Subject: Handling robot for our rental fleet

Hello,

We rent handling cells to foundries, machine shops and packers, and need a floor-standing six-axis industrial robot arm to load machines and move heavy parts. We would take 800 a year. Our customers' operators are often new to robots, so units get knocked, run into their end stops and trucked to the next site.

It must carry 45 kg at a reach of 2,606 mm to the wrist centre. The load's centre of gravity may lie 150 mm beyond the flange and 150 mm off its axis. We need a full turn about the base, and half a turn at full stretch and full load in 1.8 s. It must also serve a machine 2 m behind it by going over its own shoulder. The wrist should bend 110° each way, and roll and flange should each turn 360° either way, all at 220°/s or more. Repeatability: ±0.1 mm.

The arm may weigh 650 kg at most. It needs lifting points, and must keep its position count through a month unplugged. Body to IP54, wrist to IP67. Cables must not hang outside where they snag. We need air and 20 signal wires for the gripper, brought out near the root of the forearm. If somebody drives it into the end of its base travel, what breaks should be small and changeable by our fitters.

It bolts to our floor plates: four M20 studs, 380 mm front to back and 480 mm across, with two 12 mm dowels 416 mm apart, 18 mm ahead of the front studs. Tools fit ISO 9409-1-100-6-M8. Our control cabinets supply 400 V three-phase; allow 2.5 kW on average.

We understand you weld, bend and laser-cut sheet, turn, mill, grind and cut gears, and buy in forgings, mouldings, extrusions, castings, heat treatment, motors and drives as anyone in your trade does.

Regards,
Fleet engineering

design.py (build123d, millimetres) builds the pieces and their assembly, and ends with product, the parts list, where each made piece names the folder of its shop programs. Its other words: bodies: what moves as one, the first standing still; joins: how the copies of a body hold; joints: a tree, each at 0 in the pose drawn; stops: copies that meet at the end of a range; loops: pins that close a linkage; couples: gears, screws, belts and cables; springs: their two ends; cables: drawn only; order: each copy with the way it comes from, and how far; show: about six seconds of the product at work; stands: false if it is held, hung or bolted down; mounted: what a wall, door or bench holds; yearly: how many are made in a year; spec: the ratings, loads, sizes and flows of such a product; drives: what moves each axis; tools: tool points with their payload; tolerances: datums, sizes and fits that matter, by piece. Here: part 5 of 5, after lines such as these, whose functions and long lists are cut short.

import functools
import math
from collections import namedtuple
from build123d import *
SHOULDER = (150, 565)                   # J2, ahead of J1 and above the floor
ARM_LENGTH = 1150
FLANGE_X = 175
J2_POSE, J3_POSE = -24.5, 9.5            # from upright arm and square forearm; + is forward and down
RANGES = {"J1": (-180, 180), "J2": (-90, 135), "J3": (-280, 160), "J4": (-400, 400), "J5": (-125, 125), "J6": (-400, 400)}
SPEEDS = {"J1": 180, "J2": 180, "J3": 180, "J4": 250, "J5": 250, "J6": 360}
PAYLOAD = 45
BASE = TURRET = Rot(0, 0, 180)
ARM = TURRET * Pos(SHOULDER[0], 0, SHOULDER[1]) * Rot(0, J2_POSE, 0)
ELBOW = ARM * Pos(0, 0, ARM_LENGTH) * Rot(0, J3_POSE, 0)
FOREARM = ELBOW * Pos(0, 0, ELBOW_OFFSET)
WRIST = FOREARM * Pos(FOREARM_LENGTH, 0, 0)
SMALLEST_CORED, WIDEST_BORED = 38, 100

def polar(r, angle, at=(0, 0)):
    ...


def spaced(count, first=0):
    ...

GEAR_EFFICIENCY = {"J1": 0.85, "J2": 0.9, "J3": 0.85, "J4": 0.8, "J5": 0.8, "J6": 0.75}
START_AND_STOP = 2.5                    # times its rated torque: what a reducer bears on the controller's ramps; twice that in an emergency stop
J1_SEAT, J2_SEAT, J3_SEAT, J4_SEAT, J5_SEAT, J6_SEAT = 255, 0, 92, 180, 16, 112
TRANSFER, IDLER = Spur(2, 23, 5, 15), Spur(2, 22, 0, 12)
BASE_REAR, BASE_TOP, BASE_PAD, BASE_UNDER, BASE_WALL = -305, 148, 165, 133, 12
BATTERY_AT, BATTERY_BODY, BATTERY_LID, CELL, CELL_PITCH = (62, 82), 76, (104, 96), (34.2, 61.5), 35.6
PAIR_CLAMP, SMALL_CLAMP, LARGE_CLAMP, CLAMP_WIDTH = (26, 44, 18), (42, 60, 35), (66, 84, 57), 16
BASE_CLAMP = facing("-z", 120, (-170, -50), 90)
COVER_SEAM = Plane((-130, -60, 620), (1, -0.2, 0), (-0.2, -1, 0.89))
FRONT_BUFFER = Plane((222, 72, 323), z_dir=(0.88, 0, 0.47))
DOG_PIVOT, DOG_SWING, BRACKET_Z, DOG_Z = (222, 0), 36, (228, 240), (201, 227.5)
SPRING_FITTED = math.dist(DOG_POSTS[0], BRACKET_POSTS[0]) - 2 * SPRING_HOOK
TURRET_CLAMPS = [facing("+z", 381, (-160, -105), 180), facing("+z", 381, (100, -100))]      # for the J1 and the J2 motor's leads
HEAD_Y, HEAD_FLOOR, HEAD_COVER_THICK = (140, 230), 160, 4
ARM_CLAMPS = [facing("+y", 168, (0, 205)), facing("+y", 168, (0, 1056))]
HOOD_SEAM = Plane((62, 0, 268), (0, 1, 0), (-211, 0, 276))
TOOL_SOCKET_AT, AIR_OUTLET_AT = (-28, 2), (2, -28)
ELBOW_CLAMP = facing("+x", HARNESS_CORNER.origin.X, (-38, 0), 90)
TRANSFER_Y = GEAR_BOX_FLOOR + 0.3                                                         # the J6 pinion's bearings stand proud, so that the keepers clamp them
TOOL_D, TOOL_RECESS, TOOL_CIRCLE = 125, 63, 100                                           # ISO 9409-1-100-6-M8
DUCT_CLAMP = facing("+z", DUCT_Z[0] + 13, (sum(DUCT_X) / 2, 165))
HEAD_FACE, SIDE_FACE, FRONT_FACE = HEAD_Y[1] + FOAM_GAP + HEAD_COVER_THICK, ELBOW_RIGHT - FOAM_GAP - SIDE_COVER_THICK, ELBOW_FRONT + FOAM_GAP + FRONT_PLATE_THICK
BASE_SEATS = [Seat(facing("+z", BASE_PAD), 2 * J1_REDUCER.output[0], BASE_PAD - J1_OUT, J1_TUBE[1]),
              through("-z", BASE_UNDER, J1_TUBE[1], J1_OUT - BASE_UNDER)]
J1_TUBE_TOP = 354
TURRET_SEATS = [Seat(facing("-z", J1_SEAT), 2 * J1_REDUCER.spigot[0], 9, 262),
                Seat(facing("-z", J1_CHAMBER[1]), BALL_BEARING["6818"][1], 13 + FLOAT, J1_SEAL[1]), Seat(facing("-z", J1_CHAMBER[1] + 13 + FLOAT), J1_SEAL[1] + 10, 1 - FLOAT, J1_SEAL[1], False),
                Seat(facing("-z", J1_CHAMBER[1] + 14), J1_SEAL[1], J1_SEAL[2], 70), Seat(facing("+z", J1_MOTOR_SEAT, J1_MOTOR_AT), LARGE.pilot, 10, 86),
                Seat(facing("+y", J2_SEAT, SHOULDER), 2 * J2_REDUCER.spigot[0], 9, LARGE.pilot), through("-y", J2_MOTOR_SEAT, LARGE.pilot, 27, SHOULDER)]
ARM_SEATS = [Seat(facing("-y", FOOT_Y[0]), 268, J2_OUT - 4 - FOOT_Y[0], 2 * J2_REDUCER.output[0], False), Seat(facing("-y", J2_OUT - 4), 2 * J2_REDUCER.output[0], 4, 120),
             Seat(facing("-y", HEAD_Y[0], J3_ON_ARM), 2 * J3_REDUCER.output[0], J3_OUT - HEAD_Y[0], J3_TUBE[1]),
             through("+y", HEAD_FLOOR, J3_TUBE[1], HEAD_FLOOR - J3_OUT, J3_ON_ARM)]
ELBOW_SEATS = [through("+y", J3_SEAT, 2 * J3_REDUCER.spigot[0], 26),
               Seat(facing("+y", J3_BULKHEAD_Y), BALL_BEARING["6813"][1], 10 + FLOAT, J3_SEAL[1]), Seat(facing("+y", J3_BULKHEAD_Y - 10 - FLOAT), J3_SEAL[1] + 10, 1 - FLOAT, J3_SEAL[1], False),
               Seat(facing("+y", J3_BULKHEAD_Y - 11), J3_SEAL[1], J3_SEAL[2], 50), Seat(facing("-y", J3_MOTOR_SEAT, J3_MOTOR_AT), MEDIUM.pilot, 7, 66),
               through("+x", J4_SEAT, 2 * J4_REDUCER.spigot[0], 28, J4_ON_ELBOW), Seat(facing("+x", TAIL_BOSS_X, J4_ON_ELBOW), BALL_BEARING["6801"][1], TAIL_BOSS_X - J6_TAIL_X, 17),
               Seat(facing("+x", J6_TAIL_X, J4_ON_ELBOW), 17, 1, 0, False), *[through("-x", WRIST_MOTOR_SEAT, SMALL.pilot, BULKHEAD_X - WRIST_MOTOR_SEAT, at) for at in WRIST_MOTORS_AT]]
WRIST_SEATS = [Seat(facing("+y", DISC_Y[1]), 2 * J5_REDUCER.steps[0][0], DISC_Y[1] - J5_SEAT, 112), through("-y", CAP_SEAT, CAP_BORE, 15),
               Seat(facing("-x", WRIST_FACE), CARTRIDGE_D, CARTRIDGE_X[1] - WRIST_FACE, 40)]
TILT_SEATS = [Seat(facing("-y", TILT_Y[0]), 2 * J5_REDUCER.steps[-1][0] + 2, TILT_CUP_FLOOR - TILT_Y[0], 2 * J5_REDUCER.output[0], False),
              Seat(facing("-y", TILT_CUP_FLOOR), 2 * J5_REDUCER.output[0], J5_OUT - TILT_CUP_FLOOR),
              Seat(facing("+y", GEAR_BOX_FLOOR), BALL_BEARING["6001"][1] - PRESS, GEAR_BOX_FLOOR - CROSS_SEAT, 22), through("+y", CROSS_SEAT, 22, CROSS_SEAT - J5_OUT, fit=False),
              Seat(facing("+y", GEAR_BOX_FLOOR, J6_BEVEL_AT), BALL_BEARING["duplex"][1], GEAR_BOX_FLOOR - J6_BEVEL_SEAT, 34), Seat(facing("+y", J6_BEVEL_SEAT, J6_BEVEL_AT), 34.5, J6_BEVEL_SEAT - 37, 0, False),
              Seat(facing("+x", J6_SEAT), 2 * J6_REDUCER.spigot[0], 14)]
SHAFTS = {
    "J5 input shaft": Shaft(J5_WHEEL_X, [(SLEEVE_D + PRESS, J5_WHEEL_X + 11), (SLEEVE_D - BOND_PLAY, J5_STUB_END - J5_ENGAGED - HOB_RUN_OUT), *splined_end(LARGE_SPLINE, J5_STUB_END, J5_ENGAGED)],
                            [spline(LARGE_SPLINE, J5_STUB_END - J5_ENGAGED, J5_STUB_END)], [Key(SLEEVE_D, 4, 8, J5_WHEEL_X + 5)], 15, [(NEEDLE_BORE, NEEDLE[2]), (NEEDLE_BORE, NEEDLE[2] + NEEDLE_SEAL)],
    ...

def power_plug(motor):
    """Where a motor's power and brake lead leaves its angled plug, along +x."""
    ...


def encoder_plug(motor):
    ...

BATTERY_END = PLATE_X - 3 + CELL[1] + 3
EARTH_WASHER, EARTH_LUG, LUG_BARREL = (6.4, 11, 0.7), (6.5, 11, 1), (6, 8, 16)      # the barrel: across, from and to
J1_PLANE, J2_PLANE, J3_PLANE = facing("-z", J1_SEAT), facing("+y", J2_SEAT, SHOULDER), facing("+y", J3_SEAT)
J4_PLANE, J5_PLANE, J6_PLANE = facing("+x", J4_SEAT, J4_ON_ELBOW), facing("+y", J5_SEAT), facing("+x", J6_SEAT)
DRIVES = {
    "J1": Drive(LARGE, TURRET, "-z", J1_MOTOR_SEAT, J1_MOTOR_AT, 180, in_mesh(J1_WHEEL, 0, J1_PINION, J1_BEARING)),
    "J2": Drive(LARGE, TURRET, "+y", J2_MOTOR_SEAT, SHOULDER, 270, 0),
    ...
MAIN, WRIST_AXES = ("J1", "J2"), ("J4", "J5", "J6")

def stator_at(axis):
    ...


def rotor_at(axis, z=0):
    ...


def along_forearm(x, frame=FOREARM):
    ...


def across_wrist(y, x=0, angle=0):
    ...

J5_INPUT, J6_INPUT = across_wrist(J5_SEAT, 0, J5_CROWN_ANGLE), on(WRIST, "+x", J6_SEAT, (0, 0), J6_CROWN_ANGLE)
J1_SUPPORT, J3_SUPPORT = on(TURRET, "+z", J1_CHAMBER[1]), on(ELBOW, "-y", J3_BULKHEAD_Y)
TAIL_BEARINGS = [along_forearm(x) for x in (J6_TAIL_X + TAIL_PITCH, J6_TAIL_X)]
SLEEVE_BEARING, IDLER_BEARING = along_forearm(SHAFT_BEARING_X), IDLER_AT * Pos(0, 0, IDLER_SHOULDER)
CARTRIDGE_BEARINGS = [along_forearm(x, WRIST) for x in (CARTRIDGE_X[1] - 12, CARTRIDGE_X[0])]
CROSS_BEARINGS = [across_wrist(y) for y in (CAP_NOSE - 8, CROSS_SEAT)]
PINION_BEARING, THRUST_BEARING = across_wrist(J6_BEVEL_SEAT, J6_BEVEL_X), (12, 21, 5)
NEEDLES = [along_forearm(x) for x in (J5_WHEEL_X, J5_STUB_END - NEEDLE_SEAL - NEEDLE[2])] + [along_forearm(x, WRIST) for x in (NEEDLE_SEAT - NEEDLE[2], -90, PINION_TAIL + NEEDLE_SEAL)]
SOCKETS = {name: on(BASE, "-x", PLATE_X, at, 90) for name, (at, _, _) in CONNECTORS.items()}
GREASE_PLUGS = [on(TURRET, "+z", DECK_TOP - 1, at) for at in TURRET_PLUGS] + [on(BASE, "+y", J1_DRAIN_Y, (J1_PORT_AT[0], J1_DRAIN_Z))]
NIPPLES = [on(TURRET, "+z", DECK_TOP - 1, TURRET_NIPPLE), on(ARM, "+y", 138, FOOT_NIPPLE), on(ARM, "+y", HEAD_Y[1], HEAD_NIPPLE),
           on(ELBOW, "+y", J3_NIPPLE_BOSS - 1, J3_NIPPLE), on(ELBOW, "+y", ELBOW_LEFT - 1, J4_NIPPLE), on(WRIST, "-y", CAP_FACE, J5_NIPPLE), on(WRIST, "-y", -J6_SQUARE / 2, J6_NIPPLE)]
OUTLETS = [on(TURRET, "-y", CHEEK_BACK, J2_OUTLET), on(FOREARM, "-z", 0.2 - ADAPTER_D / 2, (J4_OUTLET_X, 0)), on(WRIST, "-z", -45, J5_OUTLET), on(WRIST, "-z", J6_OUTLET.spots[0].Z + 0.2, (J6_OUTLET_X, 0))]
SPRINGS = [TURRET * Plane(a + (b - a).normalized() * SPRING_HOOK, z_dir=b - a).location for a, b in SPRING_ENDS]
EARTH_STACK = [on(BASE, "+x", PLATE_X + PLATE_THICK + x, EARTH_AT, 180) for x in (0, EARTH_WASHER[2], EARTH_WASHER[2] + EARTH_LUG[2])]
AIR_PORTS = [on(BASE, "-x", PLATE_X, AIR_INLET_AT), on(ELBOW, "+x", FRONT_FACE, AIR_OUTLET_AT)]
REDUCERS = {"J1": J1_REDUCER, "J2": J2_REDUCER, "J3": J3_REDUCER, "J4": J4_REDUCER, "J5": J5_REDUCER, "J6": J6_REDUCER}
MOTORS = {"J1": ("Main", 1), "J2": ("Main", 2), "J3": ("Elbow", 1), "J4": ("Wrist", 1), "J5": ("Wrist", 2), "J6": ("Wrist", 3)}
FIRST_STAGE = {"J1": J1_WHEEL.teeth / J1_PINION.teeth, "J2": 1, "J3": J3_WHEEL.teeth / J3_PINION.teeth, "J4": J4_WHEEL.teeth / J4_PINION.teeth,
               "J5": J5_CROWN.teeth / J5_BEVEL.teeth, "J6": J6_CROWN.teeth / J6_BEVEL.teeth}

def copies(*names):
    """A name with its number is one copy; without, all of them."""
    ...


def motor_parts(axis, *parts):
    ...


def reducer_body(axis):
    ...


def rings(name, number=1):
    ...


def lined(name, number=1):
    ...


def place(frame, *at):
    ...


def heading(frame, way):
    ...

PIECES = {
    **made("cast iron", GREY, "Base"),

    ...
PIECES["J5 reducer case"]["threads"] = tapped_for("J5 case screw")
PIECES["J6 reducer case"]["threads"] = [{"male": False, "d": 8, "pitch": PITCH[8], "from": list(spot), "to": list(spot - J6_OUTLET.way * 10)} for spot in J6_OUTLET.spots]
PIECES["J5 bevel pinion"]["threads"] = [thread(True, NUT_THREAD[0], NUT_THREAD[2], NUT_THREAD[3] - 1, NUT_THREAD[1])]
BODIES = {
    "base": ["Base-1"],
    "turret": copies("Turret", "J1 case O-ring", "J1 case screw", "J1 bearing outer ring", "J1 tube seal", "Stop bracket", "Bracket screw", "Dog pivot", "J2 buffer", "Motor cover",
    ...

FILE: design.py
PRESSED = {
    "Base": ["J1 carrier dowel"], "Turret": ["J1 tube seal", "J1 case dowel", "J2 case dowel"], "Upper arm": ["J2 carrier dowel", "J3 carrier dowel"],
    "J1 reducer input": ["J1 centre gear", "J1 gear key", "J1 bearing inner ring"], "J3 reducer input": ["J3 centre gear", "J3 gear key", "J3 bearing inner ring"],
    "Elbow housing": ["J3 tube seal", "J3 case dowel", "J4 case dowel"], "J4 reducer input": ["J4 wheel", "J4 gear key"],
    "Forearm adapter": ["Sleeve seal", "Sleeve bearing outer ring", "J4 carrier dowel", "Root dowel"], "Forearm": ["J5 steady outer ring"],
    "J5 input shaft": ["J5 wheel", "Short key-1", "Needle bearing-1", "Needle bearing-2", "Needle seal-1"],
    "J5 bevel pinion": ["Needle bearing-3", "Needle bearing-4", "Needle bearing-5", "Needle seal-2", "Cartridge inner ring-1", "Cartridge inner ring-2"],
    "J6 input shaft": ["J6 wheel", "Short key-2", "Tail bearing inner ring"], "J6 wrist shaft": ["Mitre gear-1", "Short key-3"], "J6 drive tube": ["J6 steady inner ring-1", "J6 steady inner ring-2"],
    "Cross shaft": ["Mitre gear-2", "Short key-4", "Cross bearing inner ring-1"],
    "Wrist housing": ["Wrist dowel", "J5 case dowel"], "Wrist cap": ["Cross bearing outer ring-1"], "Tilting housing": ["Cross bearing outer ring-2", "J5 carrier dowel", "J6 case dowel"],
    "Idler gear": ["Idler outer ring"], "J6 bevel pinion": ["Pinion bearing inner ring-1"], "Tool flange": ["J6 carrier dowel"],
    "J5 reducer input": ["J5 crown gear", "Crown key-1"], "J6 reducer input": ["J6 crown gear", "Crown key-2"],
    **{motor_parts(axis, "rotor")[0]: motor_parts(axis, "key") for axis in MOTORS},
}
# No anvil backs a shaft that lies in the arm: there the inner ring slides on, and retaining compound keeps it from creeping.
# The idler's pin is h8 and set in the same compound, so that its bearing slides on between the two spacers
GLUED = {"J5 input shaft": ["Sleeve bearing inner ring"], "J5 drive tube": ["J5 steady inner ring"], "Cross shaft": ["Cross bearing inner ring-2"],
         "Tilting housing": ["Idler pin"], "Upper arm": ["Hub felt"]}


def hinge(name, parent, moves, frame, way, at=(0, 0, 0), **more):
    return {"name": name, "type": "hinge", "on": parent, "moves": moves, "at": place(frame, *at), "axis": heading(frame, way), **more}


def axis_hinge(name, parent, moves, frame, way, at=(0, 0, 0), pose=0):
    """The maker counts J3's 440 degrees from the level, and its
    controller keeps the forearm between -245 and 80 degrees from square to the upper arm, clear of shoulder and base"""
    return hinge(name, parent, moves, frame, way, at, range=[end - pose for end in RANGES[name]], after={axis: 0 for axis in RANGES if axis != name})


def spindle(body, parent, frame):
    return hinge(body, parent, body, frame, "+z")


def splined(hub, shaft, frame, name):
    """A tooth of a shaft's spline in its hub."""
    teeth = SHAFTS[name].splines[0]
    return {"between": [hub, shaft], "type": "slot", "at": place(frame, teeth.module * teeth.teeth / 2, 0, (teeth.z0 + teeth.z1) / 2), "axis": heading(frame, "+x"), "along": heading(frame, "+z")}


def geared(follows, drive, ratio, *between):
    return {"follows": follows, "drive": drive, "ratio": ratio, "between": copies(*between)}


def reduced(follows, axis, sign):
    return {**geared(follows, axis, sign * REDUCERS[axis].ratio, f"{axis} reducer input", f"{axis} reducer carrier"), "unit": True}


def drive(axis, **more):
    """What motor and gearing give; where the reducer bears less."""
    reducer, motor = REDUCERS[axis], DRIVES[axis].motor
    gain = FIRST_STAGE[axis] * reducer.ratio * GEAR_EFFICIENCY[axis]
    rated, peak = min(motor.rated * gain, reducer.rated), min(motor.peak * gain, START_AND_STOP * reducer.rated)
    return {"joint": axis, "by": motor_parts(axis, "stator", "rotor"), "rated": int(rated), "peak": int(peak), "speed": SPEEDS[axis], "brake": True, **more}


# ---------------------------------------------------------------- order of assembly
def put(frame, way, *names, travel=0):
    """One step for each name, or list of names; all come from the same side."""
    return [{"put": [name] if name[0] == "@" else copies(*name) if isinstance(name, list) else copies(name), "from": heading(frame, way), "travel": travel or 400} for name in names]


def steer(frame, names, *moves):
    """A step that takes several straight moves, each a way and a length, from its place outward."""
    return [{"put": names, "path": [[round(c * length, 3) for c in heading(frame, way)] for way, length in moves]}]


def round_the_tube(name, way):
    """The forearm's flange screws, three at a time: in from the side, then along the tube."""
    return [step for k, corner in enumerate(spaced(4, 45)) for step in steer(FOREARM, copies(name)[3 * k:3 * k + 3], (way, 36), ((0, *polar(1, corner)), 100))]


def group(name, first, *steps):
    return [{"group": name, "steps": [{"put": copies(*first) if isinstance(first, list) else copies(first)}, *[step for run in steps for step in run]]}]


def reducer_unit(axis):
    return reducer_body(axis) + copies(f"{axis} reducer carrier", f"{axis} reducer input")


def motor_group(axis, *gear):
    key, seal = motor_parts(axis, "key", "O-ring")
    return group(f"{axis} motor", motor_parts(axis), put(rotor_at(axis), "+z", seal), put(rotor_at(axis), "+x", key), put(rotor_at(axis), "+z", *gear))


def reducer_group(axis, frame, key, *rest, shim=()):
    return group(f"{axis} reducer", reducer_unit(axis), put(frame, "-z", *shim), steer(frame, copies(key), ("+x", 3 if shim else 10), ("-z", 100)), put(frame, "-z", *rest))


SHAFT, CROSS = along_forearm(0), across_wrist(0)
ORDER = [
    *reducer_group("J1", TURRET * J1_PLANE.location, "J1 gear key", "J1 centre gear", rings("J1 bearing"), "J1 case O-ring"),
    *motor_group("J1", "J1 pinion", "J1 draw washer", "J1 draw bolt"), *motor_group("J2"),
    *group("dog", "Stop dog", put(TURRET, "+z", ["Spring post-3", "Spring post-4"])),
    *group("turret", "Turret", put(TURRET, "-z", "J1 tube seal", "J1 case dowel", "@J1 reducer", "J1 case screw", "Stop bracket", "Bracket screw"),
           put(TURRET, "-z", ["Spring post-1", "Spring post-2"], "@dog", "Dog pivot"), put(TURRET, "+x", "Dog spring"),
           put(TURRET, "+z", lined("Turret", 1), lined("Turret", 2), "Turret clamp screw"),
           put(TURRET, "+z", "@J1 motor", "J1 motor screw", ["Grease plug-1", "Grease plug-2", "Grease nipple-1"], "J2 buffer-2"), put(TURRET, FRONT_BUFFER.z_dir, "J2 buffer-1"),
           put(TURRET, "+y", "J2 case dowel", "J2 case O-ring", reducer_unit("J2"), "J2 case screw"), steer(TURRET, ["@J2 motor"], ("-y", 105), ("+z", 400)), put(TURRET, "-y", "J2 motor screw", "Grease outlet-1"),
           # Last before the lift, both rings are stuck into the grooves under the J1 carrier with grease
           put(TURRET, "-z", ["J1 carrier O-ring", "Port O-ring-3"])),
    *group("J1 tube", "J1 guard tube", put(BASE, "+z", "J1 tube O-ring")), *group("J3 tube", "J3 guard tube", put(ARM, "-y", "J3 tube O-ring")),
    {"put": copies("Base")},
    *put(BASE, "+z", "Stop bush", "Stop pin", "J1 carrier dowel", "@turret"), *put(BASE, "+y", "Grease plug-3"),
    *put(BASE, "-z", "J1 carrier screw", "@J1 tube", "J1 tube screw", lined("Base"), "Base clamp screw"),
    *group("upper arm", "Upper arm", put(ARM, "-y", ["J2 carrier dowel", "J3 carrier dowel"])),
    *put(ARM, "+y", "Port O-ring-1", "@upper arm", "J2 large screw", "J2 small screw", "Grease nipple-2", "Hub felt"),

    *reducer_group("J3", ELBOW * J3_PLANE.location, "J3 gear key", "J3 centre gear", rings("J3 bearing"), "J3 case O-ring"),
    *reducer_group("J4", ELBOW * J4_PLANE.location, "J4 gear key", "J4 wheel", "J4 case O-ring"),
    *motor_group("J3", "J3 pinion", "J3 draw washer", "J3 draw bolt"), *motor_group("J4", "J4 pinion", "Wrist draw washer-1", "J4 draw bolt"),
    *motor_group("J5", "Wrist pinion-1", "Wrist draw washer-2", "J5 draw bolt"), *motor_group("J6", "Wrist pinion-2", "Wrist draw washer-3", "J6 draw bolt"),
    *group("J6 input", "J6 input shaft", put(SHAFT, "+x", "Short key-2"), put(SHAFT, "-z", "J6 wheel", "Tail shim", rings("Tail bearing", 1), "Tail spacer", rings("Tail bearing", 2)), put(SHAFT, "+z", "Thrust washer")),
    *group("J5 input", "J5 input shaft", put(SHAFT, "+x", "Short key-1"), put(SHAFT, "-z", "J5 wheel", "Needle bearing-1"), put(SHAFT, "+z", "Needle bearing-2", "Needle seal-1")),
    *group("adapter", "Forearm adapter", put(FOREARM, "-x", "J4 carrier dowel"), put(FOREARM, "+x", "Root dowel", rings("Sleeve bearing"), "Sleeve circlip", "Sleeve seal"), put(FOREARM, "-z", "Grease outlet-2")),
    *group("harness angle", "Harness angle", put(ELBOW, "+x", lined("Elbow"), "Elbow clamp screw")),
    *group("elbow", "Elbow housing", put(ELBOW, "+y", "J3 tube seal", "J3 case dowel", "@J3 reducer", "J3 case screw", ["Grease nipple-4", "Grease nipple-5", "J3 carrier O-ring", "Port O-ring-2"]),
           put(ELBOW, "+x", "@J6 input", "@J5 input", "J4 case dowel", "@J4 reducer", "J4 case screw", ["J4 carrier O-ring", "Port O-ring-4"], "@adapter", "Adapter screw"),
           put(ELBOW, "-x", "@J4 motor", "J4 motor screw", "@J5 motor", "J5 motor screw", "@J6 motor", "J6 motor screw"),
           put(ELBOW, "-y", "@J3 motor", "J3 motor screw", "@harness angle", "Harness angle screw")),
    *put(ARM, "-y", "@elbow"), *put(ARM, "+y", "J3 carrier screw", "@J3 tube", "J3 tube screw"),
    *group("forearm", "Forearm", put(FOREARM, "-x", "Root O-ring"), put(FOREARM, "+x", "Wrist O-ring", rings("J5 steady"))),
    *group("J6 tube", "J6 drive tube", put(FOREARM, "-x", rings("J6 steady", 1)), put(FOREARM, "+x", rings("J6 steady", 2))),
    # The steady bearings hold both tubes on the axis for the wrist's splines
    *put(FOREARM, "+x", "@J6 tube", "J5 drive tube", "@forearm", travel=1000), *round_the_tube("Forearm screw", "+x"),

    *group("J6 wrist shaft", "J6 wrist shaft", put(SHAFT, "+x", "Short key-3"), put(SHAFT, "+z", "Mitre gear-1"), put(SHAFT, "-z", "Mitre shim-1", "Thrust bearing")),
    *group("cartridge", "J5 bevel pinion", put(SHAFT, "-z", "Needle bearing-3", "Needle bearing-4", "Needle bearing-5", "Needle seal-2"),
           put(SHAFT, "-z", "Bevel shim-1", rings("Cartridge", 1), "Inner spacer", "Outer spacer", rings("Cartridge", 2), "Cartridge nut"),
           put(SHAFT, "+z", "@J6 wrist shaft"), put(SHAFT, "-z", "Shaft collar"), put(SHAFT, "+x", "Collar screw")),
    *reducer_group("J5", J5_INPUT, "Crown key-1", "J5 crown gear", "J5 case O-ring", shim=["Bevel shim-2"]),
    *reducer_group("J6", J6_INPUT, "Crown key-2", "J6 crown gear", "J6 case O-ring", shim=["Bevel shim-3"]),
    *group("cross shaft", "Cross shaft", put(CROSS, "+x", "Short key-4"), put(CROSS, "-z", "Mitre gear-2", "Mitre shim-2")),
    *group("cap", "Wrist cap", put(CROSS, "+z", rings("Cross bearing", 1), "Cap O-ring"), put(CROSS, "-z", "Grease nipple-6")),
    *group("J6 pinion", "J6 bevel pinion", put(CROSS, "+z", "Pinion shim", rings("Pinion bearing", 1))),
    *group("idler", "Idler gear", put(CROSS, "+z", rings("Idler"), "Idler circlip")),
    *group("hand", "Tilting housing", put(WRIST, "-y", ["J5 carrier dowel", "Grease nipple-7"]), put(WRIST, "+x", "J6 case dowel"), put(WRIST, "-z", "Grease outlet-3"),
           put(WRIST, "+y", rings("Cross bearing", 2))),
    *group("flange", "Tool flange", put(WRIST, "-x", "J6 carrier dowel")),
    *group("wrist", "Wrist housing", put(WRIST, "-x", "@cartridge", "Wrist dowel"), put(WRIST, "+y", "J5 case dowel", "@J5 reducer"),
           put(WRIST, "-y", "Sealing washer", "J5 case screw", "@cross shaft", "@cap", "Cap screw"),
           put(WRIST, "+y", "J5 carrier O-ring", "@hand", "J5 carrier screw", "J5 inner screw", "Transfer shim", "Idler pin", "Lower idler spacer"),
           put(WRIST, "+y", "@J6 pinion", "Keeper washer", "Keeper screw", "Transfer gear-1", "Cross shaft washer", "Cross shaft screw", "Transfer gear-2", "J6 pinion washer", "J6 pinion screw"),
           put(WRIST, "+y", "@idler", "Upper idler spacer", "Wrist gasket", "Wrist cover", "Wrist cover screw"),
           put(WRIST, "+x", "@J6 reducer", "J6 case screw", "J6 carrier O-ring", "@flange", "Flange screw"), put(WRIST, "-z", "Grease outlet-4")),
    *put(FOREARM, "+x", "@wrist"), *round_the_tube("Wrist screw", "-x"),

    *put(TURRET, "+y", "Cable duct"), *steer(TURRET, copies("Duct screw"), ("+y", 30), ("-x", 300)),
    *put(TURRET, "+z", lined("Duct"), "Duct clamp screw", "Duct gasket", "Duct lid", "Duct lid screw", travel=80),
    *put(ARM, "+y", lined("Arm"), lined("Slip"), "Arm clamp screw", "Hatch gasket", "Arm hatch", "Hatch screw", "Grease nipple-3", "Head gasket", "Head cover", "Head cover screw"),
    *put(ARM, "+y", "Shoulder gasket", "Shoulder cover", "Shoulder cover screw"), *put(TURRET, COVER_SEAM.z_dir, "Motor gasket", "Motor cover", "Motor cover screw"),
    *put(ELBOW, HOOD_SEAM.z_dir, "Hood gasket", "Elbow hood", "Hood screw"), *put(ELBOW, "-y", "Side gasket", "Elbow side cover", "Side cover screw"),
    *group("front plate", "Elbow front plate", put(ELBOW, "+x", ["Tool socket", "Air coupling-2"]), put(ELBOW, "-x", ["Tool socket nut", "Air coupling nut-2"])),
    *put(ELBOW, "+x", "Front gasket", "@front plate", "Front plate screw", travel=60),
    *group("rear plate", "Connector plate", put(BASE, "-x", ["Power connector", "Signal connector", "Air coupling-1", "Earth screw"], "Connector screw"),
           put(BASE, "+x", "Earth washer", "Earth lug", "Earth nut", "Air coupling nut-1")),
    *put(BASE, "-x", "Plate gasket", "@rear plate", "Plate screw", "Battery case", "Encoder cell", "Battery lid", "Battery screw"),
]

# ---------------------------------------------------------------- harness
FRAMES = {"base": BASE, "turret": TURRET, "upper arm": ARM, "elbow": ELBOW}
TO_TURRET = [("base", BASE_CLAMP.from_local_coords((0, 0, LARGE_CLAMP[0] / 2)), (1, 0, 0)), ("base", (-72, -20, 58), (1, 0.35, -0.1)), ("base", (0, 0, BASE_UNDER - 4), (0, 0, 1)),
             ("turret", (0, 0, J1_TUBE_TOP - 4), (0, 0, 1))]
TO_ELBOW = [("turret", (-28, -26, 402), (-0.8, -0.4, 0.55)), ("turret", (-72, -10, 416), (-0.35, 1, -0.2)), ("turret", (-68, 55, 386), (0, 1, -0.2)),
            ("turret", DUCT_CLAMP.from_local_coords((0, 0, SMALL_CLAMP[0] / 2)), (0, 1, 0)), ("turret", (-66, 232, 380), (0, 1, 0)), ("turret", (-18, 288, 405), (0.72, 0, 0.69)),
            ("turret", (112, 290, 526), (0.7, 0, 0.71)), ("turret", (SHOULDER[0], 245, SHOULDER[1]), (0, -1, 0)), ("upper arm", (0, 192, 53), (0, 0, 1)),
            *[("upper arm", clamp.from_local_coords((0, 0, SMALL_CLAMP[0] / 2)), (0, 0, 1)) for clamp in ARM_CLAMPS],
            ("upper arm", (0, 198, 1110), (0, 0, 1)), ("upper arm", (0, HEAD_FLOOR - 2, ARM_LENGTH), (0, -1, 0)), ("elbow", (0, 12, 0), (0, -1, 0)),
            ("elbow", ELBOW_CLAMP.from_local_coords((0, 0, SMALL_CLAMP[0] / 2)), (0, -1, 0))]


def waypoints(route):
    return [(body, Vector(place(FRAMES[body], *at)), Vector(heading(FRAMES[body], way))) for body, at, way in route]


def beside(route, r, angle):
    """One cable of a bundle, carried along its route without twist."""
    points = waypoints(route)
    last = points[0][2]
    side = Plane((0, 0, 0), (0, 0, 1), last).from_local_coords(polar(r, angle))
    for body, at, way in points:
        side, last = side - (last + way) * side.dot(way) / (1 + last.dot(way)), way
        yield body, at + side, way


def into(body, frame, at, way):
    return [(body, Vector(place(frame, *at)), Vector(heading(frame, way)))]


def from_socket(name, u, v=0):
    return into("base", SOCKETS[name], (u, v, -24), "-z")


def cable(d, finish, *runs):
    return {"d": d, "finish": finish, "through": [[body, [round(c, 2) for c in at], [round(c, 3) for c in way]] for run in runs for body, at, way in run]}


def in_pair(clamp, aside, way):
    return clamp.from_local_coords((aside, 0, PAIR_CLAMP[0] / 2)), way


# The leads lie loose and greased between the saddles that grip them on both sides of J1, J2 and J3, and wind round each other as the joint turns.
# For each motor: the power lead's diameter, and for power and encoder lead (place in the bundle, contact in the connector, last bends)
LEADS = {
    "J1": (13, ((22.6, 55), (45, 0), [((-58, -32, 398), (-1, -0.2, 0.1)), ((-112, -45, 396), (-1, -0.35, 0)), in_pair(TURRET_CLAMPS[0], -3, (0, -1, 0)),
                                       ((-157, -160, 449), (0, 0, 1)), ((-157, -158, 530), (0, 0, 1))]),
           ((20, 10), (22, 8), [((-60, -24, 396), (-1, -0.2, 0.1)), ((-116, -35, 395), (-1, -0.35, 0)), in_pair(TURRET_CLAMPS[0], 6.5, (0, -1, 0)),
                                ((-170, -160, 449), (0, 0, 1)), ((-170, -158, 530), (0, 0, 1))])),
    "J2": (13, ((19.5, 90), (27, 0), [((56, -48, 400), (1, -0.6, 0.1)), in_pair(TURRET_CLAMPS[1], -3, (0, -1, 0)), ((122, -200, 420), (0.4, -1, 0.5))]),
           ((21, 140), (22, -8), [((62, -42, 394), (1, -0.5, 0.1)), in_pair(TURRET_CLAMPS[1], 6.5, (0, -1, 0)), ((140, -225, 425), (0.2, -1, 0.5))])),
    "J3": (10, ((13, 180), (9, 0), [((-12, -100, -8), (0, -1, 0))]), ((13, 217), (8, 8), [((-5, -120, -4), (0, -1, 0))])),
    "J4": (8, ((13, 250), (-9, 0), [((-20, -105, 40), (-0.4, -0.5, 1))]), ((13, 283), (8, -8), [((-25, -110, 50), (-0.4, -0.4, 1))])),
    "J5": (8, ((13, 316), (-27, 0), [((-15, -120, 40), (-0.5, -0.5, 1)), ((-100, -100, 125), (-0.3, 1, 0.7)), ((-90, -35, 172), (0.8, 1, 0.3))]),
           ((13, 349), (-6, 8), [((-10, -125, 45), (-0.5, -0.5, 1)), ((-108, -100, 140), (-0.3, 1, 0.9)), ((-95, -25, 208), (0.6, 1, 0.2))])),
    "J6": (8, ((13, 22), (-45, 0), [((-10, -135, 70), (-0.3, -0.2, 1))]), ((13, 55), (-6, -8), [((-10, -145, 80), (-0.3, -0.2, 1))])),
}


def motor_leads(axis):
    d, power, signal = LEADS[axis]
    body, motor = "turret" if axis in MAIN else "elbow", DRIVES[axis].motor
    trunk = TO_TURRET + TO_ELBOW * (body == "elbow")
    return [cable(size, finish, from_socket(socket, *contact), beside(trunk, *seat), waypoints([(body, *bend) for bend in bends]), into(body, stator_at(axis), plug, "-x"))
            for size, finish, socket, (seat, contact, bends), plug in ((d, "black rubber", "long", power, power_plug(motor)), (6, "grey plastic", "short", signal, encoder_plug(motor)))]

CYCLE = [((-45, 65, 5, 0, 35, 0), 1.1), ((-45, 78, 8, 0, 19, 90), 0.6), ((-45, 25, -5, 0, 70, 90), 0.8), ((140, 25, -5, 90, -60, -180), 1.6),
         ((140, 55, -30, 0, -10, -180), 0.8), ((0, 0, 0, 0, 0, 0), 1.5)]

# Each bath has its inlet on one side of the reducer and its outlet on the other. Grease is pumped in at the nipple until it leaves
# fresh at the outlet, with that one's plug or nipple out. J5's also passes the mitre gears and the spur gears under the wrist's cover
GREASE_WAYS = [(place(inlet, 0, 0, -10), place(outlet, 0, 0, -depth)) for inlet, outlet, depth in (
    (NIPPLES[0], GREASE_PLUGS[2], 14), (NIPPLES[1], OUTLETS[0], 12), (NIPPLES[3], NIPPLES[2], 10), (NIPPLES[4], OUTLETS[1], 12), (NIPPLES[5], OUTLETS[2], 12), (NIPPLES[6], OUTLETS[3], 10))]

# The wide pilots of reducers and motors are milled, not bored: each is gauged, and its finish pass set to H7 by the cutter's D offset
HOUSINGS = {"Base": BASE_SEATS, "Turret": TURRET_SEATS, "Upper arm": ARM_SEATS, "Elbow housing": ELBOW_SEATS, "Wrist housing": WRIST_SEATS, "Tilting housing": TILT_SEATS}
PILOTS = {name: [seat for seat in seats if seat.fit and seat.d > WIDEST_BORED] for name, seats in HOUSINGS.items()}

product = {
    "name": "Six-axis industrial robot arm, 45 kg, 2,606 mm",
    "yearly": 800,
    "pieces": PIECES,
    "tolerances": {name: {"features": [{"at": place(seat.plane.location, seat.d / 2, 0, -2), "size": "H7"} for seat in seats]} for name, seats in PILOTS.items()},
    "bodies": BODIES,
    "joins": [[copy, *copies(seat), join] for join, seats in (("press", PRESSED), ("glue", GLUED)) for seat, names in seats.items() for copy in copies(*names)],
    "joints": [
        axis_hinge("J1", "base", "turret", TURRET, "+z", (0, 0, J1_SEAT - 40)), axis_hinge("J2", "turret", "upper arm", ARM, "+y", (0, 40, 0), J2_POSE),
        axis_hinge("J3", "upper arm", "elbow", ELBOW, "+y", (0, J3_SEAT + 20, 0), J3_POSE), axis_hinge("J4", "elbow", "forearm", FOREARM, "+x", (J4_SEAT + 30, 0, 0)),
        axis_hinge("J5", "forearm", "hand", WRIST, "+y"), axis_hinge("J6", "hand", "flange", WRIST, "+x", (J6_SEAT + 20, 0, 0)),
        hinge("dog", "turret", "dog", TURRET, "+z", (*DOG_PIVOT, sum(DOG_Z) / 2), range=[-DOG_SWING, DOG_SWING]),
        *[spindle(f"{axis} rotor", "turret" if axis in MAIN else "elbow", rotor_at(axis)) for axis in DRIVES],
        spindle("J1 input", "turret", J1_SUPPORT), spindle("J3 input", "elbow", ELBOW * J3_PLANE.location), spindle("J4 input", "elbow", ELBOW * J4_PLANE.location),
        spindle("J5 input", "forearm", J5_INPUT), spindle("J5 shaft", "forearm", CARTRIDGE_BEARINGS[0]),
        spindle("J6 input", "hand", J6_INPUT), spindle("J6 pinion", "hand", PINION_BEARING), spindle("idler", "hand", IDLER_BEARING),
        spindle("transfer", "hand", across_wrist(TRANSFER_Y)), spindle("cross shaft", "forearm", CROSS_BEARINGS[0]), spindle("J6 shaft", "forearm", NEEDLES[2]),
        spindle("J5 wheel", "elbow", SLEEVE_BEARING), spindle("J6 wheel", "elbow", TAIL_BEARINGS[0]),
    ],
    # The wrist's drives cross J4 and J5, so each motor also takes up the turns of the axes that its shafts pass. The drive tubes
    # and the first transfer gear sit on sliding splines
    "loops": [splined("J5 shaft", "J5 wheel", SHAFT, "J5 input shaft"), splined("J6 shaft", "J6 wheel", SHAFT, "J6 input shaft"), splined("transfer", "cross shaft", CROSS, "Cross shaft")],
    "couples": [
        reduced("J1 input", "J1", 1), geared("J1 rotor", "J1 input", FIRST_STAGE["J1"], "J1 pinion", "J1 centre gear"),
        reduced("J2 rotor", "J2", 1),
        reduced("J3 input", "J3", 1), geared("J3 rotor", "J3 input", -FIRST_STAGE["J3"], "J3 pinion", "J3 centre gear"),
        reduced("J4 input", "J4", -1), geared("J4 rotor", "J4 input", -FIRST_STAGE["J4"], "J4 pinion", "J4 wheel"),
        reduced("J5 input", "J5", -1), geared("J5 shaft", "J5 input", FIRST_STAGE["J5"], "J5 bevel pinion", "J5 crown gear"),
        geared("J5 rotor", "J5 wheel", -1, "Wrist pinion-1", "J5 wheel"),
        reduced("J6 input", "J6", -1), geared("J6 pinion", "J6 input", -FIRST_STAGE["J6"], "J6 bevel pinion", "J6 crown gear"),
        geared("idler", "J6 pinion", -TRANSFER.teeth / IDLER.teeth, "Idler gear", "Transfer gear-2"), geared("transfer", "idler", -IDLER.teeth / TRANSFER.teeth, "Transfer gear-1", "Idler gear"),
        geared("J6 shaft", "cross shaft", -1, "Mitre gear-1", "Mitre gear-2"), geared("J6 rotor", "J6 wheel", -1, "Wrist pinion-2", "J6 wheel"),
    ],
    "stops": [{"joint": "dog", "at": side * DOG_SWING, "between": copies("Stop dog", "Stop bracket")} for side in (-1, 1)],
    "springs": [{"copy": copy, "from": ["turret", place(frame)], "to": ["dog", place(frame, 0, 0, SPRING_FITTED)]} for copy, frame in zip(copies("Dog spring"), SPRINGS)],
    # The controller holds J1's ramps to 3,700 N m, for the sake of the turret's cheek. The J6 motor turns with J4 as well as with J5
    "drives": [drive("J1", peak=3700), *[drive(axis) for axis in ("J2", "J3", "J4")], drive("J5", **{"with": "J4"}), drive("J6", **{"with": "J5"})],
    "tools": [{"on": "Tool flange-1", "at": place(WRIST, FLANGE_X, 0, 0), "payload_kg": PAYLOAD}],
    # The controller's cabinet stands apart, with the six amplifiers, the brake outputs and the two-channel stop circuit that cuts both.
    # Rails, all from the cabinet through the base's two connectors:
    #   400 V three-phase from one amplifier a motor: J1 and J2 21 A rated and 50 A peak on 4 mm2, J3 9 and 22 A on 2.5 mm2, J4 to J6 3.2 and 9 A on 1 mm2;
    #   earth in each lead. The windings give 1.4 N m/A (1.25 in the wrist), so their back EMF stays under 340 V at full speed
    #   90 V DC brake outputs, 0.5 A each: two cores in each motor's power lead (power connector); the brakes close without it
    #   5 V, 0.3 A and a serial pair to each encoder, in its own screened lead (signal connector)
    #   6 V from the four cells in the base keeps the encoders' counts: a two-core lead to the signal connector, and on in the encoder leads
    #   24 V, 2 A with the tool's inputs and outputs on 24 cores of 0.25 mm2 to the elbow's socket (56 of the signal connector's 75 poles in all); air at 5 bar to the coupling beside it
    #   Protective earth from the power connector to a lug on its own screw; the toothed washer bites through the plate's paint
    "cables": [
        *[lead for axis in DRIVES for lead in motor_leads(axis)],
        cable(10, "grey plastic", from_socket("short", -20, 8), beside(TO_TURRET + TO_ELBOW, 0, 0), waypoints([("elbow", (46, -88, 2), (1, 0, 0))]), into("elbow", ELBOW, (FRONT_FACE - 22, *TOOL_SOCKET_AT), "+x")),
        cable(8, "blue plastic", into("base", AIR_PORTS[0], (0, 0, -12), "-z"), waypoints([("base", (-232, 90, 100), (0.1, -1, -0.1))]), beside(TO_TURRET + TO_ELBOW, 13, 125),
              waypoints([("elbow", (52, -82, -22), (1, 0, 0))]), into("elbow", AIR_PORTS[1], (0, 0, -12), "+z")),
        cable(4, "red plastic", waypoints([("base", (BATTERY_END, *BATTERY_AT), (1, 0, 0)), ("base", (-225, 20, 45), (0, -1, -0.3)), ("base", (-245, -140, 40), (0, -1, 0))]), into("base", SOCKETS["short"], (-20, -8, -24), "+z")),
        cable(4, "green plastic", from_socket("long", -50, 10), waypoints([("base", (-240, -30, 32), (0, 1, 0)), ("base", (-240, 120, 36), (0, 1, 0.2))]),
              into("base", EARTH_STACK[1], (LUG_BARREL[2], 0, LUG_BARREL[0] / 2), "-x")),
    ],
    "order": ORDER,
    "show": [{"move": dict(zip(RANGES, angles)), "seconds": seconds} for angles, seconds in CYCLE],
    "stands": False,
    "mounted": copies("Base"),
    # IP54 holds for the body; the wrist is sealed to IP67
    "spec": {"grams": 570000, "volts": 400, "watts": 2500, "ip": 54, "mates": [["Tool flange-1", f"PCD {TOOL_CIRCLE}"]],
             "flows": [{"of": "grease", "bar": 0.3, "in": inlet, "out": outlet} for inlet, outlet in GREASE_WAYS]},
}
